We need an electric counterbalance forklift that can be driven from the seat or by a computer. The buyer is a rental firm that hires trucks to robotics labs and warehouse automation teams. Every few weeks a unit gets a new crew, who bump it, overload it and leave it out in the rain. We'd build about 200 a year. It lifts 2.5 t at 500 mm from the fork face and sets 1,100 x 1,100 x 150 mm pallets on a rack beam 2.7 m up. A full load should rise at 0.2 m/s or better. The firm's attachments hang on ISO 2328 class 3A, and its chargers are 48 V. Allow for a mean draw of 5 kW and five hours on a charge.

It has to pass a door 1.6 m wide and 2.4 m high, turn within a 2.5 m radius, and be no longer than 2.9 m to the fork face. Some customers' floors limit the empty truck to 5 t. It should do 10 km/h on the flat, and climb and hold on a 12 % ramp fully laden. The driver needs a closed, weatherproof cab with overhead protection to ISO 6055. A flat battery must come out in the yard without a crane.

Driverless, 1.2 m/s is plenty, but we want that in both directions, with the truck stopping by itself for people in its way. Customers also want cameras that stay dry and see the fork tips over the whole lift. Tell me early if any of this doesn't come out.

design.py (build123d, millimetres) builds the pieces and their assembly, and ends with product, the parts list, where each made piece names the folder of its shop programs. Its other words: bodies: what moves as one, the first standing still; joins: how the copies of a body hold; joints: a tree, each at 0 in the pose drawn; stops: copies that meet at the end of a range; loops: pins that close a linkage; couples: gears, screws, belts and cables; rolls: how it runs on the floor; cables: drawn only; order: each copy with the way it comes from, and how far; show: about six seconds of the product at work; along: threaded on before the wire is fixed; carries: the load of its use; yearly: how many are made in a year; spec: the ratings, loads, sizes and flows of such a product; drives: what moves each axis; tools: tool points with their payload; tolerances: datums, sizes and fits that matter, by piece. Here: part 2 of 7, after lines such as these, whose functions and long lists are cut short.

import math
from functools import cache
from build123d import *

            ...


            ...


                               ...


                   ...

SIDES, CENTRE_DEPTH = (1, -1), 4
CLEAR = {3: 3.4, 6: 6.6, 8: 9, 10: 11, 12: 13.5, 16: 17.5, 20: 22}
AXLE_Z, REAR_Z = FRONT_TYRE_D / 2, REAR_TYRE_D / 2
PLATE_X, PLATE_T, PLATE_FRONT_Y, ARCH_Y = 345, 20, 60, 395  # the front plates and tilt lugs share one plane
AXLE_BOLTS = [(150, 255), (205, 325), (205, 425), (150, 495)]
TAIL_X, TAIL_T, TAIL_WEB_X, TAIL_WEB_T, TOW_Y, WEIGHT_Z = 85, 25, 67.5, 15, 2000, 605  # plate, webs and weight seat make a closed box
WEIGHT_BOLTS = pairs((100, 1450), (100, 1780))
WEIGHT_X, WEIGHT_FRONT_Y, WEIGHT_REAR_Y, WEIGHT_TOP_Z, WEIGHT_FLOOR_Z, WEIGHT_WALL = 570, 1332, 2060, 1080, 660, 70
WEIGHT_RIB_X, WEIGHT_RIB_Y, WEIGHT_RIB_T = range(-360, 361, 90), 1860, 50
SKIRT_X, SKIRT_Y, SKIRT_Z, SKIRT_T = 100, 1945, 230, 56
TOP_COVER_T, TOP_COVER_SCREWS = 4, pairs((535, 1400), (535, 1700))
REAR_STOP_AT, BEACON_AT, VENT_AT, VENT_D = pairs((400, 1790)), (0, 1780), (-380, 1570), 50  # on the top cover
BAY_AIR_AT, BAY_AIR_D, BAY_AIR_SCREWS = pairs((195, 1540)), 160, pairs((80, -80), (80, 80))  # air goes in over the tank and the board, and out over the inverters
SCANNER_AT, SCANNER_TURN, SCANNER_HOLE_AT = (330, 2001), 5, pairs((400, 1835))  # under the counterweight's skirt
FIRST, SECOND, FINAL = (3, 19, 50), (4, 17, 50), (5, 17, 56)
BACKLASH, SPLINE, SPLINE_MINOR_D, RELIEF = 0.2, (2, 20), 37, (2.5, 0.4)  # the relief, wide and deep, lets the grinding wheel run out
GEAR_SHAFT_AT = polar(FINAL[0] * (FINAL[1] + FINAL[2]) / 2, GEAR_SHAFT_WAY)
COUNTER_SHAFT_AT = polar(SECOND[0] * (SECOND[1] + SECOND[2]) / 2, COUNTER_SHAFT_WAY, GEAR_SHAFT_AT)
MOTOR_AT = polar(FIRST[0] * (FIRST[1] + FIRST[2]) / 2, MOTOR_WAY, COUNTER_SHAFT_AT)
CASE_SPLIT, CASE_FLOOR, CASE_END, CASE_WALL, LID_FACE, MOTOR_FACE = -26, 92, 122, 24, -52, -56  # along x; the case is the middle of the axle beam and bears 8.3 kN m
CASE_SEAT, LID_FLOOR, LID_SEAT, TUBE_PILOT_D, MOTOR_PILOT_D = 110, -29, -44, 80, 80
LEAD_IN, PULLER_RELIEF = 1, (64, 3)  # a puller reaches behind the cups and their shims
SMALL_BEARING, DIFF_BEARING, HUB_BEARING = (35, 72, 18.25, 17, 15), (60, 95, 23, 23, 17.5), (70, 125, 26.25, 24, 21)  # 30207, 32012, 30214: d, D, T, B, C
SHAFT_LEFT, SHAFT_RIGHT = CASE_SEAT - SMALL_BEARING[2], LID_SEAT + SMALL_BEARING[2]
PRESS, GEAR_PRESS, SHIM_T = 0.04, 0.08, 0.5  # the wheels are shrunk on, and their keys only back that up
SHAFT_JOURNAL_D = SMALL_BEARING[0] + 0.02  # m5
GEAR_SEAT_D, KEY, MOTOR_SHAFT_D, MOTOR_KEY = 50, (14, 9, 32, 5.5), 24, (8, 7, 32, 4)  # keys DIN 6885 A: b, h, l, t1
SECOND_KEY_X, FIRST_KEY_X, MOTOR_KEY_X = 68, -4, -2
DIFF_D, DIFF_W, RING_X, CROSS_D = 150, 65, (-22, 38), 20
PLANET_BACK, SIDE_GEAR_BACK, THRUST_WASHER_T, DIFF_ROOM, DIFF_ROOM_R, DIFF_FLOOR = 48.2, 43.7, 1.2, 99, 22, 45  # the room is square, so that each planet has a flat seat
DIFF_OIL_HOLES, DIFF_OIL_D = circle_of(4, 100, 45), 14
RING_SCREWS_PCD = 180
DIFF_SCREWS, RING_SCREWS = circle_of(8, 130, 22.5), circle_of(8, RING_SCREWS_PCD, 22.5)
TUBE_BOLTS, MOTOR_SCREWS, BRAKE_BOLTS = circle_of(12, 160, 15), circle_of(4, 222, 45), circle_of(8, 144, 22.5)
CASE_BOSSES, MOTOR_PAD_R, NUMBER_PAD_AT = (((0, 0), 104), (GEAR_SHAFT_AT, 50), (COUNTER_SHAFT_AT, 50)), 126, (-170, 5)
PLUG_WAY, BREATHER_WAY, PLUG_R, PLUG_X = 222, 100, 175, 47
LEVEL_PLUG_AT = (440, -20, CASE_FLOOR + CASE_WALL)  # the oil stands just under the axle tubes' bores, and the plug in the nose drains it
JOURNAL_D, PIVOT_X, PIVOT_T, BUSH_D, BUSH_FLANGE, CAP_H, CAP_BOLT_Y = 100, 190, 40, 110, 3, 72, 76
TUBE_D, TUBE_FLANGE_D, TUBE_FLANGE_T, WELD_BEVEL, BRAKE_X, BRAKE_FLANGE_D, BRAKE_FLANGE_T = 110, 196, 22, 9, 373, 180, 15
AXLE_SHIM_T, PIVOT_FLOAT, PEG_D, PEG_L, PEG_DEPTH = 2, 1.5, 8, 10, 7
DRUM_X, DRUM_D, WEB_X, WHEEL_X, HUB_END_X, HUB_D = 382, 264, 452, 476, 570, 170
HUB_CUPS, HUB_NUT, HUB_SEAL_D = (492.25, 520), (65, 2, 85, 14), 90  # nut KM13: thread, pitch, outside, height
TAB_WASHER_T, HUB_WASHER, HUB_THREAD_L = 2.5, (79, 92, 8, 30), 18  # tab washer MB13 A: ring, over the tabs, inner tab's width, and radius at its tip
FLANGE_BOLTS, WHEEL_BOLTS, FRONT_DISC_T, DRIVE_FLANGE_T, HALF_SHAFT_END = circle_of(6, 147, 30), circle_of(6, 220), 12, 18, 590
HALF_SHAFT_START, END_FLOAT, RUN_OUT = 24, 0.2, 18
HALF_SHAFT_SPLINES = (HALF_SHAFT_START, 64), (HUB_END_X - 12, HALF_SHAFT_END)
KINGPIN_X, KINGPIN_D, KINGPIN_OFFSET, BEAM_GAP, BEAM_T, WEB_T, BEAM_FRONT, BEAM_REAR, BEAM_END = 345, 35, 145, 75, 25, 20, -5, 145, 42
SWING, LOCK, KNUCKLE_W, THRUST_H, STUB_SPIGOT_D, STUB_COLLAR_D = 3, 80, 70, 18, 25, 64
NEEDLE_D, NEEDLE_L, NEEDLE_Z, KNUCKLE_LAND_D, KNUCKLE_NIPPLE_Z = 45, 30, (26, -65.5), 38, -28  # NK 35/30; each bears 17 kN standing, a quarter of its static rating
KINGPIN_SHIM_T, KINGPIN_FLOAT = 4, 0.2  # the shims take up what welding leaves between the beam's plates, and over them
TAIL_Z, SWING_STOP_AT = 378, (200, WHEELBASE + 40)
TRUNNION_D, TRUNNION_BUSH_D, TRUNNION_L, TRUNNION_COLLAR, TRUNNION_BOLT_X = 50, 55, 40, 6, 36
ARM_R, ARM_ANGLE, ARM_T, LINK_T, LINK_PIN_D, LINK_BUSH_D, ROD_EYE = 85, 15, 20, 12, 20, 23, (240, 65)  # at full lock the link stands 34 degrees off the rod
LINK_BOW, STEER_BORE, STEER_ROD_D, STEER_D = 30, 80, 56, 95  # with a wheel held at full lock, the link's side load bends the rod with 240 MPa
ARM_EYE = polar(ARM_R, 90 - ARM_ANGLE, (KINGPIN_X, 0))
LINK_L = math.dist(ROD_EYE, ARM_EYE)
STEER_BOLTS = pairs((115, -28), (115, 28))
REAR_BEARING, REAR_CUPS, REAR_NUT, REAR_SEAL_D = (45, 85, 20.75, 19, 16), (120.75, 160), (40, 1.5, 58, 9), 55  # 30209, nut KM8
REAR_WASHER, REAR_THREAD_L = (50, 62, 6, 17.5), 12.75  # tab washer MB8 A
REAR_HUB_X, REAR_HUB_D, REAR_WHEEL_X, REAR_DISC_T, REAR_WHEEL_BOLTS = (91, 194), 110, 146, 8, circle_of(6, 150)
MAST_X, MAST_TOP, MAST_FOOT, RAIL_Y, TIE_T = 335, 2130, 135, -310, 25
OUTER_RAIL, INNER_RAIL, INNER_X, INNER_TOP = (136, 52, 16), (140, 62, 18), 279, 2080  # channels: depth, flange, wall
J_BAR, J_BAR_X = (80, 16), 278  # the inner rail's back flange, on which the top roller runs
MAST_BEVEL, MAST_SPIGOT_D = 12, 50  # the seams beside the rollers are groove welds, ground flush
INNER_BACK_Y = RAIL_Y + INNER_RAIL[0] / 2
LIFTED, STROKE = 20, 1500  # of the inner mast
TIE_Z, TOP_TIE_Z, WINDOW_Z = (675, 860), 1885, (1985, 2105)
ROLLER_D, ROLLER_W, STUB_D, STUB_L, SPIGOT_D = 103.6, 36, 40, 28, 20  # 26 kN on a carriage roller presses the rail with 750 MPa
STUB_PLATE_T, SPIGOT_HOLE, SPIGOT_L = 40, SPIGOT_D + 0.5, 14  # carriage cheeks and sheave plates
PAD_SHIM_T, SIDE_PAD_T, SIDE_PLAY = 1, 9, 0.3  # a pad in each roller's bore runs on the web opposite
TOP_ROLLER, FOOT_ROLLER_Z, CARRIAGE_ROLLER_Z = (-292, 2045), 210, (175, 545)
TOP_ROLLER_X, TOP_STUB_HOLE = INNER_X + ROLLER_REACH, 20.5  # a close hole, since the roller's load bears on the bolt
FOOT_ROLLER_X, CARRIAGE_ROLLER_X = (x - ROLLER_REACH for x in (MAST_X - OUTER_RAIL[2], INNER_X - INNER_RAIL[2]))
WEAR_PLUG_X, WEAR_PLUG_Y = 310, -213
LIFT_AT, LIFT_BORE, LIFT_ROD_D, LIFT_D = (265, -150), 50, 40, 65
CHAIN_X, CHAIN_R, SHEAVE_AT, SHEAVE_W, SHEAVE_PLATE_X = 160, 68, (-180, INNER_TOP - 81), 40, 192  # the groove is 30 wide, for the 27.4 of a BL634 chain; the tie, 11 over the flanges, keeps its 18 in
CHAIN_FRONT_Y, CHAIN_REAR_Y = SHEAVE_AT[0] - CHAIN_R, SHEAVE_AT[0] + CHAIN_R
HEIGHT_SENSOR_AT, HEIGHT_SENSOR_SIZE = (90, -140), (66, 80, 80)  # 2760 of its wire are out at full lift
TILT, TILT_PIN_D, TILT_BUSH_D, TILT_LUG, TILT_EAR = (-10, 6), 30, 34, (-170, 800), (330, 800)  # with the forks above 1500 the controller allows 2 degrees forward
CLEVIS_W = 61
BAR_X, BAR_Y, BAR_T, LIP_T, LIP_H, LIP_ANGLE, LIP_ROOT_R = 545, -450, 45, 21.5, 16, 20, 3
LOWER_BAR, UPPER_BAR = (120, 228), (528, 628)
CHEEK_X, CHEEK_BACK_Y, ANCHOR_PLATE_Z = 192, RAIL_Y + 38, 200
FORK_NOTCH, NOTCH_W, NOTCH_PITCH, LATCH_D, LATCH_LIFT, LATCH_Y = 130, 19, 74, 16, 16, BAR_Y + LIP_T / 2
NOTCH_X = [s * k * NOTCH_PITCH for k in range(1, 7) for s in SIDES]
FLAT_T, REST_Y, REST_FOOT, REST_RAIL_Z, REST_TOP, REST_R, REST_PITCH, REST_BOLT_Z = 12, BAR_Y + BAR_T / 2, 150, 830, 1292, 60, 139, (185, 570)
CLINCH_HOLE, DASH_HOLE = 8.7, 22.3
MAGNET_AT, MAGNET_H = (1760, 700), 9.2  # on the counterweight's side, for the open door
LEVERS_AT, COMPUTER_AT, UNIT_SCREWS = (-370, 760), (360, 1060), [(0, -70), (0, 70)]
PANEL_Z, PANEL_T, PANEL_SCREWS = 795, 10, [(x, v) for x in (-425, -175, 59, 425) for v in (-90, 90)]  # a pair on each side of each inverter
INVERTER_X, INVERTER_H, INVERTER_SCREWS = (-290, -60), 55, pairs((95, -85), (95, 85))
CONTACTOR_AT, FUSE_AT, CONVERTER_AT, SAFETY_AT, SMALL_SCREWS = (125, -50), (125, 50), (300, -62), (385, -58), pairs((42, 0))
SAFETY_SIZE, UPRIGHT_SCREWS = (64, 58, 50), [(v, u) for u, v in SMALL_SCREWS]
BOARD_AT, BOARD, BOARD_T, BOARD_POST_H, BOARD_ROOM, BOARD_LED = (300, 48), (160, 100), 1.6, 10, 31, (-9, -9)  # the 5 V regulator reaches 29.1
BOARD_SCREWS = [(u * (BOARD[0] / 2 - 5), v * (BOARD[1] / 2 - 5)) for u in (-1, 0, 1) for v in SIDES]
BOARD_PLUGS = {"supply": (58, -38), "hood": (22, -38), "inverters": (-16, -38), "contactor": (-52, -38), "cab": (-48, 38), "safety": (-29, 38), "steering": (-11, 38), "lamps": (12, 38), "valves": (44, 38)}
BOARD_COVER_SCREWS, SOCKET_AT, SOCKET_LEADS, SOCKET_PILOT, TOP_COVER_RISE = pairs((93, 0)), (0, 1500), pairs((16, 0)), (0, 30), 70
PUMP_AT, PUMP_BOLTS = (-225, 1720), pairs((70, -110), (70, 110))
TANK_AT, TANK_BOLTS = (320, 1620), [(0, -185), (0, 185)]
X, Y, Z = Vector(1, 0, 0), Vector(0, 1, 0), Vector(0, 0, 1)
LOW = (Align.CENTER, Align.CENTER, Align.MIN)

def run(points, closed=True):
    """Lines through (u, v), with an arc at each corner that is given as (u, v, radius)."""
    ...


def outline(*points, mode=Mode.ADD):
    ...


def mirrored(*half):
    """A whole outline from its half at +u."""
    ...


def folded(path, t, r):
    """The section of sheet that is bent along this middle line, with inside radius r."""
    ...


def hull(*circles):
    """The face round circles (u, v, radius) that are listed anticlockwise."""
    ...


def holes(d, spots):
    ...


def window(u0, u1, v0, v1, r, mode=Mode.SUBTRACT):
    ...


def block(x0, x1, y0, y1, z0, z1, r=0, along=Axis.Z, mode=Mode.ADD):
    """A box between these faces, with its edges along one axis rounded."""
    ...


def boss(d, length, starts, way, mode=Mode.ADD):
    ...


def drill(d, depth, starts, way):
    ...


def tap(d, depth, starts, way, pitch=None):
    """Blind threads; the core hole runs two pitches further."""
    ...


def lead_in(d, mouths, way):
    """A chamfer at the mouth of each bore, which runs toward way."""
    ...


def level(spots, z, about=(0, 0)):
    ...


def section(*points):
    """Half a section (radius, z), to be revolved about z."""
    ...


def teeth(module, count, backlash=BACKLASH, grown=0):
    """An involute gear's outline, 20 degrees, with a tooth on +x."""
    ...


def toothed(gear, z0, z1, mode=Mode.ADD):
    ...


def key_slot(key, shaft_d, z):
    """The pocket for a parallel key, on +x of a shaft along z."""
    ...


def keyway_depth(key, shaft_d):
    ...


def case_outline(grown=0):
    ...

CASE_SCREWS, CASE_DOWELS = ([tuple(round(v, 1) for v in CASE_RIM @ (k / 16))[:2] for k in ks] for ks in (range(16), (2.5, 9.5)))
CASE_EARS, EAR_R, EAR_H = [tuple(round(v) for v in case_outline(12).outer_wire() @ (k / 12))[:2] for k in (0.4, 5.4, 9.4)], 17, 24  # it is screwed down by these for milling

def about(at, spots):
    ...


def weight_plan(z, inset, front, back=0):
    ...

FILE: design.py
def counterweight_casting():
    rib = lambda z, x, by: Pos(x, 0, z) * Face(run(mirrored((WEIGHT_RIB_T / 2 - by, WEIGHT_RIB_Y + by, 12), (WEIGHT_RIB_T / 2 - by, WEIGHT_REAR_Y))))
    half = lambda z, s, by: Pos(0, 0, z) * Face(run([(s * (SKIRT_X + by), SKIRT_Y + by), (s * WEIGHT_X, SKIRT_Y + by), (s * WEIGHT_X, WEIGHT_REAR_Y), (s * (SKIRT_X + by), WEIGHT_REAR_Y)]))
    with BuildPart() as room:
        loft([weight_plan(WEIGHT_FLOOR_Z, WEIGHT_WALL, -50, 10), weight_plan(WEIGHT_TOP_Z + 10, WEIGHT_WALL - 9, -50, 10)], ruled=True)
        fillet([e for e in room.faces().sort_by(Axis.Z)[0].edges() if e.center().Y > WEIGHT_FRONT_Y], 10)
        for x in WEIGHT_RIB_X:
            loft([rib(WEIGHT_FLOOR_Z - 10, x, 0), rib(WEIGHT_TOP_Z + 20, x, 8)], ruled=True, mode=Mode.SUBTRACT)
    with BuildPart() as halves:  # the tow bar lies between them
        for s in SIDES:
            loft([half(WEIGHT_Z, s, 0), half(SKIRT_Z, s, 7)], ruled=True)
    with BuildPart() as skirt:
        loft([weight_plan(WEIGHT_Z, 0, 0), weight_plan(SKIRT_Z, 7, 0)], ruled=True)
        loft([weight_plan(WEIGHT_Z, SKIRT_T, -50), weight_plan(SKIRT_Z, SKIRT_T - 7, -50)], ruled=True, mode=Mode.SUBTRACT)
        add(halves.part, mode=Mode.INTERSECT)
    with BuildPart() as weight:
        loft([weight_plan(WEIGHT_Z, 0, 0), weight_plan(WEIGHT_TOP_Z, 9, 9)], ruled=True)
        fillet([e for e in weight.faces().sort_by(Axis.Z)[-1].edges() if e.center().Y > WEIGHT_FRONT_Y + 20], 10)
        add(room.part, mode=Mode.SUBTRACT)
        add(skirt.part)
    return weight.part


def magnet_seat(side):
    """On the counterweight's drafted side, with z outward."""
    y, z = MAGNET_AT
    draft = 9 / (WEIGHT_TOP_Z - WEIGHT_Z)
    return Plane((side * (WEIGHT_X - draft * (z - WEIGHT_Z)), y, z), x_dir=Y, z_dir=(side, 0, draft))


def make_counterweight():
    with BuildPart() as weight:
        add(counterweight_casting())
        drill(24, WEIGHT_FLOOR_Z - WEIGHT_Z, level(WEIGHT_BOLTS + SCANNER_HOLE_AT, WEIGHT_FLOOR_Z), -Z)
        tap(10, 22, level(PUMP_BOLTS, WEIGHT_FLOOR_Z, PUMP_AT) + level(TANK_BOLTS, WEIGHT_FLOOR_Z, TANK_AT), -Z)
        tap(8, 18, level(TOP_COVER_SCREWS, WEIGHT_TOP_Z), -Z)
        for seat in map(magnet_seat, SIDES):
            tap(8, 18, [seat.origin], -seat.z_dir)
        tap(6, 14, [place.position for place in spread(SCANNERS, SMALL_SCREWS)], Z)
    return weight.part


def top_cover_dome(grown, rise=TOP_COVER_RISE, lean=20):
    plan = lambda z, by: Pos(0, 0, z) * Face(run(mirrored((510 - by, 1372 + by, 70 - by), (510 - by, 1920 - by, 170 - by))))
    with BuildPart() as dome:
        loft([plan(WEIGHT_TOP_Z, -grown / cos(lean)), plan(WEIGHT_TOP_Z + rise + grown, (rise + grown) * tan(lean) - grown / cos(lean))], ruled=True)
        fillet(dome.faces().sort_by(Axis.Z)[-1].edges(), 24 + grown)
    return dome.part


DOME_SCREWS = about(SOCKET_AT, UNIT_SCREWS) + about(BEACON_AT, SMALL_SCREWS) + [p for at in BAY_AIR_AT for p in about(at, BAY_AIR_SCREWS)]
DOME_HOLES = {7: DOME_SCREWS, 15: [*about(SOCKET_AT, [*SOCKET_LEADS, SOCKET_PILOT]), BEACON_AT], DASH_HOLE: REAR_STOP_AT, VENT_D + 0.5: [VENT_AT], BAY_AIR_D: BAY_AIR_AT}


def make_top_cover():
    with BuildPart() as cover:
        with BuildSketch(Plane.XY.offset(WEIGHT_TOP_Z)):
            outline(*mirrored((548, WEIGHT_FRONT_Y + 10, 20), (548, 2005, 230)))
        extrude(amount=TOP_COVER_T)
        add(top_cover_dome(TOP_COVER_T))
        add(top_cover_dome(0), mode=Mode.SUBTRACT)
        drill(10, TOP_COVER_T, level(TOP_COVER_SCREWS, WEIGHT_TOP_Z), Z)
        for d, spots in DOME_HOLES.items():
            drill(d, TOP_COVER_T, level(spots, WEIGHT_TOP_Z + TOP_COVER_RISE), Z)
    return cover.part


def make_controller_panel():  # spreads the inverters' heat into the rear bulkhead, on thermal paste and a seat that is left bare
    with BuildPart() as panel:
        with BuildSketch():
            RectangleRounded(890, 220, 10)
            holes(CLEAR[8], PANEL_SCREWS)
            holes(6, [p for x in INVERTER_X for p in about((x, 0), INVERTER_SCREWS)] + [p for at in (CONTACTOR_AT, FUSE_AT, CONVERTER_AT) for p in about(at, SMALL_SCREWS)])
            holes(6, about(BOARD_AT, BOARD_COVER_SCREWS) + about(SAFETY_AT, UPRIGHT_SCREWS))
            holes(3, about(BOARD_AT, BOARD_SCREWS))
        extrude(amount=-PANEL_T)
    return panel.part


def make_board_cover():  # keeps tools and fingers off the board
    u, v = BOARD[0] / 2 + 1.5, BOARD[1] / 2 + 1.5
    with BuildPart() as cover:
        block(-u - 2, u + 2, -v - 2, v + 2, 0, BOARD_ROOM + 2, 3)
        block(-102, 102, -12, 12, 0, 4, 5)
        block(-u, u, -v, v, 0, BOARD_ROOM, 1, mode=Mode.SUBTRACT)
        for row in {row for _, row in BOARD_PLUGS.values()}:  # the plugs stand through two slots
            along = [at for at, other in BOARD_PLUGS.values() if other == row]
            block(min(along) - 15, max(along) + 15, row - 8, row + 8, BOARD_ROOM, BOARD_ROOM + 2, 3, mode=Mode.SUBTRACT)
        drill(CLEAR[6], 4, level(BOARD_COVER_SCREWS, 0), Z)
        drill(8, 2, level([BOARD_LED], BOARD_ROOM), Z)  # the running light is seen through it
    return cover.part


def make_interface_board():
    with BuildPart() as board:
        with BuildSketch():
            Rectangle(*BOARD)
            holes(3.2, BOARD_SCREWS)
        extrude(amount=BOARD_T)
    return board.part



def gear_case_room():
    with BuildPart() as room:
        loft([Pos(0, 0, CASE_SPLIT) * case_outline(-CASE_WALL), Pos(0, 0, CASE_FLOOR) * case_outline(-CASE_WALL - 3.5)], ruled=True)
        fillet(room.faces().sort_by(Axis.Z)[-1].edges(), 6)
    return room.part


def gear_case_casting():
    with BuildPart() as case:
        loft([Pos(0, 0, CASE_SPLIT) * case_outline(), Pos(0, 0, CASE_FLOOR + CASE_WALL) * case_outline(-3.5)], ruled=True)
        fillet(case.faces().sort_by(Axis.Z)[-1].edges(), 14)
        loft([Pos(*NUMBER_PAD_AT, CASE_SPLIT) * Face(run([(u, v, 4) for u, v in ((-16, -38), (16, -38), (16, 38), (-16, 38))])),
              Pos(*NUMBER_PAD_AT, 85) * Face(run([(u, v, 4) for u, v in ((-13, -35), (16, -35), (16, 35), (-13, 35))]))], ruled=True)  # pad for the axle's number
        for at, r in CASE_BOSSES:
            with Locations((*at, CASE_FLOOR)):
                Cone(r + 3, r, CASE_END - CASE_FLOOR, align=LOW)
        with Locations(*level(CASE_EARS, CASE_SPLIT)):
            Cone(EAR_R, EAR_R - 1, EAR_H, align=LOW)
        add(gear_case_room(), mode=Mode.SUBTRACT)
    return case.part


def make_gear_case():
    shafts = [GEAR_SHAFT_AT, COUNTER_SHAFT_AT]
    with BuildPart() as case:
        add(gear_case_casting())
        for d, spots in ((DIFF_BEARING[1] - PRESS, [(0, 0)]), (SMALL_BEARING[1] - PRESS, shafts)):
            drill(d, CASE_SEAT + SHIM_T - CASE_FLOOR, level(spots, CASE_FLOOR), Z)
            lead_in(d, level(spots, CASE_FLOOR), Z)
        drill(*PULLER_RELIEF, level(shafts, CASE_SEAT + SHIM_T), Z)
        drill(TUBE_PILOT_D, CASE_END - CASE_SEAT, [(0, 0, CASE_SEAT)], Z)
        drill(12, CASE_END - CASE_FLOOR, level(TUBE_BOLTS, CASE_END), -Z)  # tapped through; the bolts go in with sealant
        tap(12, 27, level(CASE_SCREWS, CASE_SPLIT), Z)
        drill(CLEAR[8], EAR_H, level(CASE_EARS, CASE_SPLIT), Z)
        drill(10, 16, level(CASE_DOWELS, CASE_SPLIT), Z)
        for way in (PLUG_WAY, BREATHER_WAY):
            drill(20, CASE_WALL + 10, [(*polar(PLUG_R + 5, way), PLUG_X)], polar(-1, way))
        drill(20, CASE_WALL, [LEVEL_PLUG_AT], -Z)
    return case.part


def gear_cover_room():
    with BuildPart() as room:
        loft([Pos(0, 0, CASE_SPLIT) * case_outline(-CASE_WALL), Pos(0, 0, LID_FLOOR) * case_outline(-CASE_WALL - 3)], ruled=True)
        revolve(section((0, CASE_SPLIT), (128, CASE_SPLIT), (124, -46, 5), (94, -CASE_FLOOR, 8), (0, -CASE_FLOOR)), Axis.Z)
    return room.part


def gear_cover_casting():
    with BuildPart() as cover:
        loft([Pos(0, 0, CASE_SPLIT) * case_outline(), Pos(0, 0, LID_FACE) * case_outline(-0.5)], ruled=True)
        revolve(section((0, LID_FACE), (152, LID_FACE), (112, -CASE_END, 10), (0, -CASE_END)), Axis.Z)
        for at, r in ((GEAR_SHAFT_AT, 48), (COUNTER_SHAFT_AT, 48), (MOTOR_AT, MOTOR_PAD_R)):
            with Locations((*at, MOTOR_FACE)):
                Cone(r, r + 1.5, LID_FACE - MOTOR_FACE, align=LOW)
        add(gear_cover_room(), mode=Mode.SUBTRACT)
    return cover.part


def make_gear_cover():
    shafts = [GEAR_SHAFT_AT, COUNTER_SHAFT_AT]
    with BuildPart() as cover:
        add(gear_cover_casting())
        drill(DIFF_BEARING[1] - PRESS, CASE_SEAT - CASE_FLOOR, [(0, 0, -CASE_FLOOR)], -Z)
        lead_in(DIFF_BEARING[1] - PRESS, [(0, 0, -CASE_FLOOR)], -Z)
        drill(SMALL_BEARING[1] - PRESS, CASE_SPLIT - LID_SEAT, level(shafts, CASE_SPLIT), -Z)
        lead_in(SMALL_BEARING[1] - PRESS, level(shafts, LID_FLOOR), -Z)
        drill(*PULLER_RELIEF, level(shafts, LID_SEAT), -Z)
        drill(TUBE_PILOT_D, CASE_END - CASE_SEAT, [(0, 0, -CASE_SEAT)], -Z)
        drill(MOTOR_PILOT_D, CASE_SPLIT - MOTOR_FACE, [(*MOTOR_AT, CASE_SPLIT)], -Z)
        drill(12, CASE_END - CASE_FLOOR, level(TUBE_BOLTS, -CASE_END), Z)
        tap(10, 18, level(MOTOR_SCREWS, MOTOR_FACE, MOTOR_AT), Z)
        drill(CLEAR[12], CASE_SPLIT - LID_FACE, level(CASE_SCREWS, CASE_SPLIT), -Z)
        drill(10, CASE_SPLIT - LID_FACE, level(CASE_DOWELS, CASE_SPLIT), -Z)
    return cover.part


def tip_r(module, count):
    return module * (count + 2) / 2


MOTOR_PINION_X, FIRST_WHEEL_X, SECOND_PINION_X, SECOND_WHEEL_X, FINAL_PINION_X = (-22, 19), (-20, 17), (41, 90), (43, 88), (-24, 41)


def keyed_bore(d, key, z0, z1):
    drill(d, z1 - z0, [(0, 0, z0)], Z)
    block(0, keyway_depth(key, d), -key[0] / 2, key[0] / 2, z0, z1, mode=Mode.SUBTRACT)


def make_motor_pinion():
    with BuildPart() as gear:
        toothed(teeth(*FIRST[:2]), *MOTOR_PINION_X)
        keyed_bore(MOTOR_SHAFT_D - 0.03, MOTOR_KEY, *MOTOR_PINION_X)
    return gear.part


def make_first_wheel():
    with BuildPart() as gear:
        toothed(teeth(FIRST[0], FIRST[2]), *FIRST_WHEEL_X)
        boss(66, FIRST_WHEEL_X[0] - SHAFT_RIGHT, [(0, 0, SHAFT_RIGHT)], Z)
        keyed_bore(GEAR_SEAT_D, KEY, SHAFT_RIGHT, FIRST_WHEEL_X[1])
    return gear.part


def make_second_wheel():
    with BuildPart() as gear:
        toothed(teeth(SECOND[0], SECOND[2]), *SECOND_WHEEL_X)
        boss(66, SHAFT_LEFT - SECOND_WHEEL_X[1], [(0, 0, SECOND_WHEEL_X[1])], Z)
        keyed_bore(GEAR_SEAT_D, KEY, SECOND_WHEEL_X[0], SHAFT_LEFT)
    return gear.part


def relieved(r, shoulder, way):
    """A ground seat's corners at a shoulder, which lies toward way along z."""
    return [(r, shoulder - way * RELIEF[0]), (r - RELIEF[1], shoulder - way * RELIEF[0]), (r - RELIEF[1], shoulder)][::way]


def shaft_section(*middle):
    """A gear shaft between its two bearing journals."""
    r, right, left = SHAFT_JOURNAL_D / 2, LID_SEAT + 2, CASE_SEAT - 2
    return section((0, right), (r - 1, right), (r, right + 1), *relieved(r, middle[0][1], 1), *middle, *relieved(r, middle[-1][1], -1), (r, left - 1), (r - 1, left), (0, left))


def make_counter_shaft():
    seat, start = (GEAR_SEAT_D + GEAR_PRESS) / 2, SHAFT_RIGHT + 0.25
    with BuildPart() as shaft:
        revolve(shaft_section((seat - 1, start), (seat, start + 1), *relieved(seat, FIRST_WHEEL_X[1], 1), (28, FIRST_WHEEL_X[1]), (28, SECOND_PINION_X[1]), (23, SECOND_PINION_X[1]), (23, SHAFT_LEFT)), Axis.Z)
        toothed(teeth(*SECOND[:2]), *SECOND_PINION_X)
        extrude(key_slot(KEY, GEAR_SEAT_D, FIRST_KEY_X), KEY[1], mode=Mode.SUBTRACT)
    return shaft.part


def make_gear_shaft():
    seat, end = (GEAR_SEAT_D + GEAR_PRESS) / 2, SHAFT_LEFT - 0.25
    with BuildPart() as shaft:
        revolve(shaft_section((23, SHAFT_RIGHT), (23, FINAL_PINION_X[0]), (30, FINAL_PINION_X[0]), (30, SECOND_WHEEL_X[0]), *relieved(seat, SECOND_WHEEL_X[0], -1), (seat, end - 1), (seat - 1, end)), Axis.Z)
        toothed(teeth(*FINAL[:2]), *FINAL_PINION_X)
        extrude(key_slot(KEY, GEAR_SEAT_D, SECOND_KEY_X), KEY[1], mode=Mode.SUBTRACT)
    return shaft.part


def make_ring_gear():
    width = RING_X[1] - RING_X[0]
    with BuildPart() as gear:
        toothed(teeth(FINAL[0], FINAL[2]), *RING_X)
        drill(DIFF_D, width, [(0, 0, RING_X[0])], Z)
        drill(CLEAR[12], width, level(RING_SCREWS, RING_X[0]), Z)
        drill(RING_SCREWS_PCD + 26, 14, [(0, 0, RING_X[1])], -Z)
    return gear.part


def turned_half(flanged):
    r, room, journal, shoulder = (DIFF_D - 0.06) / 2, DIFF_ROOM / 2, (DIFF_BEARING[0] + PRESS) / 2, CASE_SEAT - DIFF_BEARING[2]
    flange = [(r, -RING_X[0]), (102, -RING_X[0]), (102, 16 - RING_X[0]), (r, 16 - RING_X[0])] if flanged else []
    with BuildPart() as half:
        revolve(section((room, 0), (r - 1, 0), (r, 1), *flange, (r, DIFF_W - 1), (r - 1, DIFF_W), (36, DIFF_W), (36, shoulder), (journal, shoulder),
                        (journal, CASE_SEAT - 2), (journal - 1, CASE_SEAT - 1), (23, CASE_SEAT - 1), (23, 58), (29, 58), (29, DIFF_FLOOR), (room, DIFF_FLOOR)), Axis.Z)
    return half.part


def differential_half(flanged):
    with BuildPart() as half:
        add(turned_half(flanged))
        with BuildSketch():
            RectangleRounded(DIFF_ROOM, DIFF_ROOM, DIFF_ROOM_R)
        extrude(amount=DIFF_FLOOR, mode=Mode.SUBTRACT)
        for way in (X, Y):
            drill(CROSS_D, DIFF_D, [way * (-DIFF_D / 2)], way)
        drill(DIFF_OIL_D, DIFF_W - DIFF_FLOOR, level(DIFF_OIL_HOLES, DIFF_FLOOR), Z)
    return half.part


def make_plain_differential_half():
    with BuildPart() as half:
        add(differential_half(flanged=False))
        drill(CLEAR[10], DIFF_W, level(DIFF_SCREWS, 0), Z)
    return half.part


def make_flanged_differential_half():
    face = -RING_X[0]
    with BuildPart() as half:
        add(differential_half(flanged=True))
        tap(10, 19, level(DIFF_SCREWS, 0), Z)
        drill(12, 16, level(RING_SCREWS, face), Z)
    return half.part


# Drive axle ends: z of these pieces runs outward from the truck's middle

def spline_hole():
    with BuildSketch() as hole:
        add(teeth(*SPLINE, backlash=-0.1, grown=0.2))
        Circle(SPLINE_MINOR_D / 2)
    return hole.face()


def washer_keyway(washer, start, end):
    """For a tab washer's inner tab, on +x of a spindle along z."""
    half, floor = washer[2] / 2 + 0.5, washer[3] - 1
    block(floor, floor + 10, -half, half, start, end + 10, half - 0.5, Axis.X, Mode.SUBTRACT)


HUB_KEYWAY, REAR_KEYWAY = ((face - washer[2] / 2 - 0.5, face + length) for face, washer, length in
                           ((HUB_CUPS[1] + HUB_BEARING[2], HUB_WASHER, HUB_THREAD_L), (REAR_CUPS[1] + REAR_BEARING[2], REAR_WASHER, REAR_THREAD_L)))


def make_axle_tube():
    inner, outer, end = HUB_CUPS[0] - HUB_BEARING[2], HUB_CUPS[1] + HUB_BEARING[2], HUB_KEYWAY[1]
    pilot, shoulder, seat, thread = (TUBE_PILOT_D - 0.05) / 2, PIVOT_X - PIVOT_T / 2 - BUSH_FLANGE - PIVOT_FLOAT, HUB_BEARING[0] / 2, HUB_NUT[0] / 2
    with BuildPart() as tube:
        revolve(section((24, CASE_SEAT + 2), (pilot - 1, CASE_SEAT + 2), (pilot, CASE_SEAT + 3), (pilot, CASE_END), (TUBE_D / 2, CASE_END), (TUBE_D / 2, shoulder), (JOURNAL_D / 2, shoulder),
                        (JOURNAL_D / 2, BRAKE_X + 8), (HUB_SEAL_D / 2, BRAKE_X + 13), (HUB_SEAL_D / 2, inner - 2), (HUB_SEAL_D / 2 - 1, inner), (seat, inner),
                        (seat, outer - 6), (seat - 1, outer - 5), (thread - 1.5, outer - 5), (thread - 1.5, outer - 1), (thread, outer - 1), (thread, end - 1.5), (thread - 1.5, end), (24, end)), Axis.Z)
        washer_keyway(HUB_WASHER, *HUB_KEYWAY)
    return tube.part


def tube_flange_section(stock=0):
    """Its bore is bevelled from both faces, for a weld right through."""
    bore, r = TUBE_D / 2 + 0.2, TUBE_FLANGE_D / 2
    return [(bore, WELD_BEVEL), (bore + WELD_BEVEL + stock, -stock), (r, -stock), (r, TUBE_FLANGE_T - 1), (r - 1, TUBE_FLANGE_T), (bore + WELD_BEVEL, TUBE_FLANGE_T), (bore, TUBE_FLANGE_T - WELD_BEVEL)]


def make_tube_flange():
    with BuildPart() as flange:
        revolve(section(*tube_flange_section()), Axis.Z)
        drill(CLEAR[12], TUBE_FLANGE_T, level(TUBE_BOLTS, 0), Z)
    return flange.part


def make_axle_support():
    with BuildPart() as plate:
        with BuildSketch(Plane.YZ):
            outline((-78, AXLE_Z - 55, 60), (160, 210, 30), (245, 300, 30), (245, 450, 30), (160, 540, 30), (-78, AXLE_Z + 60, 60))
            holes(JOURNAL_D + 0.4, [(0, AXLE_Z)])
            holes(20, AXLE_BOLTS)
        extrude(amount=PLATE_T / 2, both=True)
    return plate.part


def make_axle_shim():  # picked from 0.5 to 4 thick, to fill the gap that the two weldments leave
    with BuildPart() as shim:
        with BuildSketch(Plane.YZ):
            add(hull(*[(*bolt, 30) for bolt in AXLE_BOLTS]))
            holes(CLEAR[20], AXLE_BOLTS)
        extrude(amount=AXLE_SHIM_T / 2, both=True)
    return shim.part


def make_brake_flange():
    with BuildPart() as flange:
        with BuildSketch():
            Circle(BRAKE_FLANGE_D / 2)
            holes(JOURNAL_D + 0.4, [(0, 0)])
            holes(12, BRAKE_BOLTS)
        extrude(amount=-BRAKE_FLANGE_T)
    return flange.part


def make_drive_hub():  # with its brake drum
    cup, rim = (HUB_BEARING[1] - PRESS) / 2, DRUM_D / 2 + 11
    with BuildPart() as hub:
        revolve(section((DRUM_D / 2 + 1, DRUM_X), (rim, DRUM_X), (rim, WHEEL_X - 6), (rim - 6, WHEEL_X), (HUB_D / 2, WHEEL_X), (HUB_D / 2, HUB_END_X - 1), (HUB_D / 2 - 1, HUB_END_X),
                        (cup + 1, HUB_END_X), (cup, HUB_END_X - 1), (cup, HUB_CUPS[1]), (55, HUB_CUPS[1]), (55, HUB_CUPS[0]), (cup, HUB_CUPS[0]), (cup, WEB_X + 1), (cup + 1, WEB_X),
                        (DRUM_D / 2, WEB_X), (DRUM_D / 2, DRUM_X + 1)), Axis.Z)
        drill(20, WHEEL_X - WEB_X, level(WHEEL_BOLTS, WEB_X), Z)
        tap(12, 22, level(FLANGE_BOLTS, HUB_END_X), -Z)
    return hub.part


def make_half_shaft():
    r, neck, ((start, inner), (outer, end)) = tip_r(*SPLINE), 17, HALF_SHAFT_SPLINES
    with BuildPart() as shaft:
        revolve(section((0, inner), (neck, inner), (neck, inner + RUN_OUT), (r, inner + RUN_OUT), (r, outer - RUN_OUT), (neck, outer - RUN_OUT), (neck, outer), (0, outer)), Axis.Z)
        for span in HALF_SHAFT_SPLINES:
            toothed(teeth(*SPLINE), *span)
        for tip, way in ((start, 1), (end, -1)):
            revolve(section((r - 2, tip), (r + 1, tip), (r + 1, tip + 3 * way)), Axis.Z, mode=Mode.SUBTRACT)
    return shaft.part


def make_drive_flange():
    pilot, face = (HUB_BEARING[1] - 0.1) / 2, HUB_END_X + DRIVE_FLANGE_T
    with BuildPart() as flange:
        revolve(section((0, HUB_END_X - 4), (pilot - 1, HUB_END_X - 4), (pilot, HUB_END_X - 3), (pilot, HUB_END_X), (HUB_D / 2 - 1, HUB_END_X), (HUB_D / 2 - 1, face - 1), (HUB_D / 2 - 2, face),
                        (44, face), (36, face + 10), (25, face + 10), (25, HALF_SHAFT_END + END_FLOAT), (0, HALF_SHAFT_END + END_FLOAT)), Axis.Z)
        toothed(spline_hole(), HUB_END_X - 4, HALF_SHAFT_END + END_FLOAT, Mode.SUBTRACT)
        drill(CLEAR[12], DRIVE_FLANGE_T, level(FLANGE_BOLTS, HUB_END_X), Z)
    return flange.part


# Steer axle

def make_beam_plate():
    end = KINGPIN_X + BEAM_END
    with BuildPart() as plate:
        with BuildSketch():
            outline(*mirrored((TAIL_X, BEAM_FRONT, 100), (end, -47, 38), (end, 30, 38), (130, BEAM_REAR, 40)))
            holes(KINGPIN_D, pairs((KINGPIN_X, 0)))
        extrude(amount=BEAM_T / 2, both=True)
        for s in SIDES:
            drill(10, BEAM_END, [(s * end, 0, 0)], -s * X)  # set screws lock the kingpins
    return plate.part


def make_front_web():
    with BuildPart() as web:
        with BuildSketch(Plane.XZ):
            Rectangle(2 * (KINGPIN_X - 50), 2 * BEAM_GAP)
            holes(2 * ARM_T + 20, pairs((KINGPIN_X - 50, 0)))  # for the steering arms at full lock
            holes(44.4, [(0, 0)])
            holes(CLEAR[16], STEER_BOLTS)
        extrude(amount=-WEB_T)
    return web.part


def make_rear_web():
    with BuildPart() as web:
        with BuildSketch(Plane.XZ):
            Rectangle(200, 2 * BEAM_GAP)
            holes(44.4, [(0, 0)])
        extrude(amount=WEB_T)
    return web.part


def make_trunnion():
    r, end = (TRUNNION_D - 0.06) / 2, TRUNNION_COLLAR + TRUNNION_L + 2
    with BuildPart() as pin:
        revolve(section((0, -16), (21, -16), (22, -15), (22, 0), (32, 0), (32, TRUNNION_COLLAR), (r, TRUNNION_COLLAR), (r, end - 2), (r - 1, end), (0, end)), Axis.Z)
    return pin.part


def make_trunnion_block():
    top = TAIL_Z - REAR_Z
    with BuildPart() as piece:
        block(-65, 65, -TRUNNION_L / 2, TRUNNION_L / 2, top - 150, top)
        drill(TRUNNION_BUSH_D, TRUNNION_L, [(0, -TRUNNION_L / 2, 0)], Y)
        tap(16, 30, level(pairs((TRUNNION_BOLT_X, 0)), top), -Z)
    return piece.part


def centre_hole(z, way):
    """For the tailstock, in an end face at z; way points into the piece."""
    revolve(section((0, z), (CENTRE_DEPTH * tan(30), z), (0, z + way * CENTRE_DEPTH)), Axis.Z, mode=Mode.SUBTRACT)


def headed_pin(d, head_d, head_h, grip, groove_d, groove_w):
    """A pin that hangs from z = 0, with a groove for a DIN 471 circlip after its grip."""
    r, end = d / 2, -grip - groove_w - 4
    with BuildPart() as pin:
        revolve(section((0, head_h), (head_d / 2 - 1, head_h), (head_d / 2, head_h - 1), (head_d / 2, 0), *relieved(r, 0, 1)[::-1], (r, -grip), (groove_d / 2, -grip), (groove_d / 2, -grip - groove_w),
                        (r, -grip - groove_w), (r, end + 1), (r - 1, end), (0, end)), Axis.Z)
    return pin.part


KINGPIN_GRIP, LINK_GRIP, TILT_GRIP = 2 * (BEAM_GAP + BEAM_T) + KINGPIN_SHIM_T + 0.6, ARM_T + 2 * LINK_T + 1, CLEVIS_W + 0.4
KINGPIN, LINK_PIN, TILT_PIN = (KINGPIN_D - 0.01, 45, 8, KINGPIN_GRIP, 33, 1.6), (LINK_PIN_D - 0.04, 28, 5, LINK_GRIP, 19, 1.3), (TILT_PIN_D - 0.04, 40, 6, TILT_GRIP, 28.6, 1.6)
NIPPLE_THREAD, GREASE_WAY_D, GREASE_HOLE_D = 8, 5, 3


def greased_pin(size):
    """A headed pin with a nipple's thread in its head, and a way from there to the middle of its grip."""
    d, _, head_h, grip = size[:4]
    with BuildPart() as pin:
        add(headed_pin(*size))
        drill(6, NIPPLE_THREAD, [(0, 0, head_h)], -Z)
        drill(GREASE_WAY_D, head_h + grip / 2 + GREASE_HOLE_D, [(0, 0, head_h)], -Z)
        drill(GREASE_HOLE_D, d / 2, [(d / 2, 0, -grip / 2)], -X)
    return pin.part


def make_kingpin():
    with BuildPart() as pin:
        add(headed_pin(*KINGPIN))
        centre_hole(pin.faces().sort_by(Axis.Z)[0].center().Z, 1)
    return pin.part


def make_kingpin_shim():  # picked from 0.5 to 8 thick: one sets the knuckle's end float, and one fills the gap to the circlip
    return make_ring(KINGPIN_D + 0.5, THRUST_BALL_BEARING_OD, KINGPIN_SHIM_T)


def make_link_pin():
    return greased_pin(LINK_PIN)

def make_knuckle():
    low, high, side = KINGPIN_SHIM_T + KINGPIN_FLOAT - BEAM_GAP, BEAM_GAP - THRUST_H, KNUCKLE_W / 2
    with BuildPart() as knuckle:
        with BuildSketch(Plane.XY.offset(low)):
            RectangleRounded(KNUCKLE_W, KNUCKLE_W, 6)
            holes(KNUCKLE_LAND_D, [(0, 0)])
        extrude(amount=high - low)
        for mouth, way, depth in ((high, -Z, high - NEEDLE_Z[0]), (low, Z, NEEDLE_Z[1] + NEEDLE_L - low)):
            drill(NEEDLE_D - PRESS / 2, depth, [(0, 0, mouth)], way)
            lead_in(NEEDLE_D - PRESS / 2, [(0, 0, mouth)], way)
        drill(STUB_SPIGOT_D, side, [(side, 0, 0)], -X)
        drill(6, NIPPLE_THREAD, [(-side, 0, KNUCKLE_NIPPLE_Z)], X)
        drill(GREASE_WAY_D, side, [(-side, 0, KNUCKLE_NIPPLE_Z)], X)  # the grease goes through both needle bearings and the thrust bearing
    return knuckle.part


def make_stub_axle():  # its spigot finds the knuckle, and its collar is bevelled for the weld
    inner, outer, end = REAR_CUPS[0] - REAR_BEARING[2], REAR_CUPS[1] + REAR_BEARING[2], REAR_KEYWAY[1]
    seat, thread, spigot, collar, face = REAR_BEARING[0] / 2, REAR_NUT[0] / 2, (STUB_SPIGOT_D - 0.1) / 2, STUB_COLLAR_D / 2, KNUCKLE_W / 2
    with BuildPart() as axle:
        revolve(section((0, face - 14), (spigot - 1, face - 14), (spigot, face - 13), (spigot, face), (collar - WELD_BEVEL, face), (collar, face + WELD_BEVEL), (collar, face + 16), (REAR_SEAL_D / 2, face + 28),
                        (REAR_SEAL_D / 2, inner - 1), (REAR_SEAL_D / 2 - 0.5, inner), (seat, inner), (seat, outer - 5), (seat - 1, outer - 4),
                        (thread - 1.2, outer - 4), (thread - 1.2, outer - 1), (thread, outer - 1), (thread, end - 1.2), (thread - 1.2, end), (0, end)), Axis.Z)
        centre_hole(end, -1)
        washer_keyway(REAR_WASHER, *REAR_KEYWAY)
    return axle.part


def make_steering_arm():
    eye = (ARM_EYE[0] - KINGPIN_X, ARM_EYE[1])
    with BuildPart() as arm:
        with BuildSketch():
            add(hull((0, 20, 29), (*eye, 21)))
            with Locations((0, KNUCKLE_W / 2)):
                Rectangle(100, 100, align=(Align.CENTER, Align.MAX), mode=Mode.SUBTRACT)
            holes(LINK_BUSH_D, [eye])
        extrude(amount=ARM_T / 2, both=True)
    return arm.part


def make_steering_link():  # bowed, to pass the knuckle at full lock
    with BuildPart() as link:
        with BuildSketch():
            SlotArc(Edge.make_three_point_arc((0, 0), (LINK_L / 2, LINK_BOW), (LINK_L, 0)), 40)
            holes(LINK_PIN_D, [(0, 0), (LINK_L, 0)])
        extrude(amount=LINK_T / 2, both=True)
    return link.part


def make_rear_hub():
    cup, r, (inner, outer) = (REAR_BEARING[1] - PRESS) / 2, REAR_HUB_D / 2, REAR_HUB_X
    with BuildPart() as hub:
        revolve(section((cup + 1, inner), (r - 1, inner), (r, inner + 1), (r, REAR_WHEEL_X - 22), (r + 6, REAR_WHEEL_X - 16), (92, REAR_WHEEL_X - 16), (92, REAR_WHEEL_X - 1), (91, REAR_WHEEL_X), (r, REAR_WHEEL_X),
                        (r, outer - 1), (r - 1, outer), (cup + 1, outer), (cup, outer - 1), (cup, REAR_CUPS[1]), (37, REAR_CUPS[1]), (37, REAR_CUPS[0]), (cup, REAR_CUPS[0]), (cup, inner + 1)), Axis.Z)
        drill(12, 16, level(REAR_WHEEL_BOLTS, REAR_WHEEL_X), -Z)
    return hub.part

# Mast

def channel(depth, flange, wall):
    """A mast section, its back on the axis and its flanges toward +y."""
    outline(*mirrored((depth / 2, 0), (depth / 2, flange), (depth / 2 - wall, flange), (depth / 2 - wall, wall)))


def outer_rail(side):
    depth, flange, wall = OUTER_RAIL
    with BuildPart() as rail:
        with BuildSketch(Plane.XY.offset(MAST_FOOT)):
            channel(*OUTER_RAIL)
        extrude(amount=MAST_TOP - MAST_FOOT)
        block(-depth / 2, depth / 2, wall, flange, *WINDOW_Z, mode=Mode.SUBTRACT)  # the top roller goes in at the front and reaches out at the back
        drill(TOP_STUB_HOLE, wall, [(side * (TOP_ROLLER[0] - RAIL_Y), 0, TOP_ROLLER[1])], Y)
    return rail.part


def make_left_outer_rail():
    return outer_rail(1)


def make_right_outer_rail():
    return outer_rail(-1)


def inner_rail(side):
    depth, _, wall = INNER_RAIL
    with BuildPart() as rail:
        with BuildSketch(Plane.XY.offset(MAST_FOOT)):
            channel(*INNER_RAIL)
        extrude(amount=INNER_TOP - MAST_FOOT)
        chamfer(rail.edges().filter_by(Axis.Z).sort_by_distance((side * depth / 2, 0, MAST_FOOT))[0], MAST_BEVEL)  # the top roller pulls at this seam with 45 MPa
        drill(MAST_SPIGOT_D, wall, [(0, 0, FOOT_ROLLER_Z)], Y)
    return rail.part


def make_left_inner_rail():
    return inner_rail(1)


def make_right_inner_rail():
    return inner_rail(-1)


def flat_bar(w, h, z0, z1):
    with BuildPart() as bar:
        with BuildSketch(Plane.XY.offset(z0)):
            Rectangle(w, h)
        extrude(amount=z1 - z0)
    return bar.part


def make_back_flange():  # its lower end lands on the mast's foot
    return flat_bar(*J_BAR, MAST_FOOT + LIFTED, INNER_TOP)


def make_mast_foot():
    front, inner = RAIL_Y - OUTER_RAIL[0] / 2, MAST_X - OUTER_RAIL[1]
    with BuildPart() as plate:
        with BuildSketch():
            outline(*mirrored((inner, -195, 8), (inner, front), (MAST_X, front), (MAST_X, -140, 20), (300, -105, 20)))
            holes(CLEAR[16] + 0.5, pairs(LIFT_AT))
        extrude(amount=-TIE_T)
    return plate.part


def tie_arm():
    """How a tie wraps the back and the outside of an outer rail."""
    back, gap = RAIL_Y + OUTER_RAIL[0] / 2, J_BAR_X + J_BAR[0] / 2 + 4
    return (gap, back), (MAST_X, back), (MAST_X, RAIL_Y - 20), (MAST_X + TIE_T, RAIL_Y - 20, 10)


def make_mast_tie():
    with BuildPart() as tie:
        with BuildSketch():
            outline(*mirrored((tie_arm()[0][0], -200, 4), *tie_arm(), (MAST_X + TIE_T, -135, 30), (315, -80, 30)))
            holes(LIFT_D + 0.6, pairs(LIFT_AT))
            holes(CLEAR[16], pairs((CHAIN_X, CHAIN_REAR_Y)))
            holes(14, [HEIGHT_SENSOR_AT])
            holes(6, [(HEIGHT_SENSOR_AT[0] + u, HEIGHT_SENSOR_AT[1]) for u, _ in SMALL_SCREWS])
        extrude(amount=TIE_T)
    return tie.part


def make_tie_post():
    return flat_bar(PLATE_T, 100, TIE_Z[0] + TIE_T, TIE_Z[1])


def make_outer_top_tie():
    with BuildPart() as tie:
        with BuildSketch():
            outline(*mirrored((300, -95, 15), (300, WEAR_PLUG_Y), (tie_arm()[0][0], WEAR_PLUG_Y), *tie_arm(), (MAST_X + TIE_T, -110, 40), (310, -45, 40)))
        extrude(amount=TIE_T)
        drill(10, 18, level(pairs((WEAR_PLUG_X, WEAR_PLUG_Y)), TIE_T / 2), Y)
    return tie.part


def make_wear_plug():  # steadies the inner mast when it is tilted back
    head = WEAR_PLUG_Y - INNER_BACK_Y - J_BAR[1] - 0.3
    with BuildPart() as plug:
        revolve(section((0, -14), (4.5, -14), (5.03, -13), (5.03, 0), (9, 0), (9, head - 1), (8, head), (0, head)), Axis.Z)
    return plug.part


def make_tilt_lug():
    y, z = TILT_LUG
    with BuildPart() as lug:
        with BuildSketch(Plane.YZ):
            outline((RAIL_Y - 20, TIE_Z[0] + TIE_T), (y - 40, TIE_Z[0] + TIE_T), (y + 36, z - 25, 35), (y + 36, z + 25, 35), (y - 15, TIE_Z[1]), (RAIL_Y - 20, TIE_Z[1]))
            holes(TILT_BUSH_D, [TILT_LUG])
        extrude(amount=PLATE_T / 2, both=True)
    return lug.part


CAP_Y = CAP_BOLT_Y + 19
BRACKET_HOLES, CAP_HOLES = [(-160, -120), (-140, 220), (-110, 70), (40, 85)], pairs((54, -58), (30, -63))  # they are screwed down by these for milling


def pivot_bracket_outline(stock=0):
    outline((-195, MAST_FOOT - AXLE_Z), (-110, MAST_FOOT - AXLE_Z), (-CAP_Y - 25, -60, 20), (-CAP_Y - 25, -stock, 12), (CAP_Y, -stock), (CAP_Y, 75, 30), (-95, TIE_Z[0] - AXLE_Z - 60, 60), (-95, TIE_Z[0] - AXLE_Z), (-195, TIE_Z[0] - AXLE_Z))
    holes(BUSH_D - 2 * stock, [(0, 0)])


def make_pivot_bracket():  # hooks over the axle tube
    with BuildPart() as bracket:
        with BuildSketch():
            pivot_bracket_outline()
            holes(CLEAR[6], BRACKET_HOLES)
        extrude(amount=PIVOT_T / 2, both=True)
        tap(16, 32, level(pairs((CAP_BOLT_Y, 0)), 0), Y)
    return bracket.part


def make_pivot_cap():
    with BuildPart() as cap:
        block(-CAP_Y, CAP_Y, -CAP_H, 0, -PIVOT_T / 2, PIVOT_T / 2)
        drill(BUSH_D, PIVOT_T, [(0, 0, -PIVOT_T / 2)], Z)
        drill(CLEAR[16], CAP_H, level(pairs((CAP_BOLT_Y, 0)), 0), -Y)
        drill(CLEAR[6], PIVOT_T, level(CAP_HOLES, -PIVOT_T / 2), Z)
        drill(6, NIPPLE_THREAD, [(0, -CAP_H, 0)], Y)
        drill(GREASE_WAY_D, CAP_H, [(0, -CAP_H, 0)], Y)
        drill(PEG_D, BUSH_D / 2 + PEG_DEPTH, [(0, 0, 0)], -Y)  # a hollow peg keeps the shells from turning and passes the grease
    return cap.part


def make_inner_top_tie():
    front = RAIL_Y - INNER_RAIL[0] / 2
    with BuildPart() as tie:
        with BuildSketch():
            outline(*mirrored((INNER_X, front), (INNER_X, INNER_BACK_Y + 3), (305, INNER_BACK_Y + 3), (305, -115, 30)))
            window(-140, 140, -335, -215, 40)
            holes(CLEAR[16], pairs(LIFT_AT))
            holes(6, [HEIGHT_SENSOR_AT])
        extrude(amount=TIE_T)
    return tie.part


def make_inner_foot_tie():
    with BuildPart() as tie:
        with BuildSketch(Plane.XZ):
            outline(*mirrored((272, 170, 5), (272, 300, 5), (215, 300, 30), (150, 245, 30)))
        extrude(amount=-PLATE_T)
    return tie.part


def make_sheave_plate():
    y, z = SHEAVE_AT
    with BuildPart() as plate:
        with BuildSketch(Plane.YZ):
            outline((y - 44, INNER_TOP), (y - 44, z - 44, 36), (y + 44, z - 44, 36), (y + 58, INNER_TOP))
            holes(SPIGOT_HOLE, [SHEAVE_AT])
        extrude(amount=STUB_PLATE_T / 2, both=True)
    return plate.part


def roller_stub(shoulder, spigot_d, spigot_l, bevel):
    r, spigot, tail, end = (STUB_D + PRESS) / 2, spigot_d / 2, -shoulder - spigot_l, STUB_L
    with BuildPart() as stub:
        revolve(section((0, tail), (spigot - bevel, tail), (spigot, tail + bevel), (spigot, -shoulder), (27, -shoulder), (27, 0), (r, 0), (r, end - 1), (r - 1, end), (0, end)), Axis.Z)
    return stub.part


def make_mast_stub():  # it goes right through the rail's web, and is welded from inside the channel
    return roller_stub(FOOT_ROLLER_X - INNER_X, MAST_SPIGOT_D - 0.2, INNER_RAIL[2] - 0.5, MAST_BEVEL)


def make_carriage_stub():
    return roller_stub(CARRIAGE_ROLLER_X - CHEEK_X - STUB_PLATE_T / 2, SPIGOT_D, SPIGOT_L, 1)


def make_top_stub():
    r, shoulder, end = (STUB_D + PRESS) / 2, MAST_X - OUTER_RAIL[2] - TOP_ROLLER_X, STUB_L
    with BuildPart() as stub:
        revolve(section((10, -shoulder), (27, -shoulder), (27, 0), (r, 0), (r, end - 1), (r - 1, end), (10, end)), Axis.Z)
    return stub.part


def make_side_pad():
    r = (STUB_D + 0.08) / 2
    with BuildPart() as pad:
        revolve(section((0, 0), (r - 1, 0), (r, 1), (r, SIDE_PAD_T - 1), (r - 2, SIDE_PAD_T), (0, SIDE_PAD_T)), Axis.Z)
    return pad.part


def make_sheave_stub():  # its spigot finds the plate, and a fillet weld of 10 runs round its collar
    r, shoulder = STUB_D / 2, SHEAVE_PLATE_X - CHAIN_X - SHEAVE_W / 2
    groove, spigot, tail = SHEAVE_W + 0.1, SPIGOT_D / 2, -shoulder - SPIGOT_L
    with BuildPart() as stub:
        revolve(section((0, tail), (spigot - 1, tail), (spigot, tail + 1), (spigot, -shoulder), (27, -shoulder), (27, 0), (r, 0), (r, groove), (18.75, groove), (18.75, groove + 1.85),
                        (r, groove + 1.85), (r, groove + 5), (r - 1, groove + 6), (0, groove + 6)), Axis.Z)
    return stub.part


def make_tilt_pin():
    return greased_pin(TILT_PIN)


# Carriage, forks and backrest

def carriage_bar(z0, z1, bolt_z):
    with BuildPart() as bar:
        block(-BAR_X, BAR_X, BAR_Y, BAR_Y + BAR_T, z0, z1, 3, Axis.X)
        for s in SIDES:
            tap(12, 30, [(s * BAR_X, REST_Y, bolt_z)], -s * X)
    return bar.part


def lip_flank(z, way, depth, gap=0):
    """The point on a lip's sloping back that lies this deep under its edge at z; way points into the bar."""
    return BAR_Y + LIP_T + gap + depth * tan(LIP_ANGLE), z + way * depth


def lip_rebate(z, way):
    with BuildPart() as rebate:
        with BuildSketch(Plane.YZ):
            outline(lip_flank(z, way, 0), (*lip_flank(z, way, LIP_H), LIP_ROOT_R), (BAR_Y + BAR_T, z + way * LIP_H), (BAR_Y + BAR_T, z))
        extrude(amount=BAR_X, both=True)
    return rebate.part


def make_upper_bar():
    top = UPPER_BAR[1]
    with BuildPart() as bar:
        add(carriage_bar(*UPPER_BAR, REST_BOLT_Z[1]))
        add(lip_rebate(top, -1), mode=Mode.SUBTRACT)
        for x in NOTCH_X:
            block(x - NOTCH_W / 2, x + NOTCH_W / 2, BAR_Y, BAR_Y + BAR_T, top - LIP_H, top, mode=Mode.SUBTRACT)
        tap(12, 24, [(0, LATCH_Y, top)], -Z)
    return bar.part


def make_lower_bar():
    foot = LOWER_BAR[0]
    with BuildPart() as bar:
        add(carriage_bar(*LOWER_BAR, REST_BOLT_Z[0]))
        add(lip_rebate(foot, 1), mode=Mode.SUBTRACT)
        block(-FORK_NOTCH / 2, FORK_NOTCH / 2, BAR_Y, BAR_Y + BAR_T, foot, foot + LIP_H, mode=Mode.SUBTRACT)  # the notch for taking a fork off
    return bar.part


def make_end_bar():
    return flat_bar(PLATE_T, 40, LOWER_BAR[1], UPPER_BAR[0])


def make_carriage_cheek():
    front, (low, high) = BAR_Y + BAR_T, CARRIAGE_ROLLER_Z
    with BuildPart() as cheek:
        with BuildSketch(Plane.YZ):
            outline((front, low - 50), (CHEEK_BACK_Y, low - 50, 35), (CHEEK_BACK_Y, high + 50, 35), (front, high + 50))
            holes(SPIGOT_HOLE, [(RAIL_Y, z) for z in CARRIAGE_ROLLER_Z])
        extrude(amount=STUB_PLATE_T / 2, both=True)
    return cheek.part


def make_anchor_plate():  # its ears reach round the backs of the cheeks
    side = CHEEK_X - STUB_PLATE_T / 2
    with BuildPart() as plate:
        with BuildSketch():
            outline(*mirrored((side, BAR_Y + BAR_T), (side, CHEEK_BACK_Y + 1), (CHEEK_X, CHEEK_BACK_Y + 1), (CHEEK_X, CHAIN_FRONT_Y + 21, 10), (CHAIN_X - 35, CHAIN_FRONT_Y + 21, 15), (60, -340, 30)))
            holes(CLEAR[16], pairs((CHAIN_X, CHAIN_FRONT_Y)))
        extrude(amount=TIE_T)
    return plate.part


REST_HOOP = [(s * (BAR_X + 1.5 * FLAT_T), z) for s, z in ((1, REST_FOOT), (1, REST_TOP - FLAT_T / 2), (-1, REST_TOP - FLAT_T / 2), (-1, REST_FOOT))]


def make_backrest_hoop():
    with BuildPart() as hoop:
        with BuildSketch(Plane.XZ):
            folded(REST_HOOP, FLAT_T, REST_R - FLAT_T / 2)
        extrude(amount=20, both=True)
        for s in SIDES:
            drill(CLEAR[12], FLAT_T, [(s * (BAR_X + FLAT_T), 0, z) for z in REST_BOLT_Z], s * X)
    return hoop.part


def make_backrest_post():
    with BuildPart() as post:
        add(flat_bar(FLAT_T, BAR_T, REST_FOOT, REST_RAIL_Z))
        drill(CLEAR[12], FLAT_T, [(-FLAT_T / 2, 0, z) for z in REST_BOLT_Z], X)
    return post.part


def make_backrest_rail():
    return flat_bar(FLAT_T, 40, -BAR_X, BAR_X)


def make_backrest_upright():
    return flat_bar(FLAT_T, 25, REST_RAIL_Z, REST_TOP - FLAT_T)
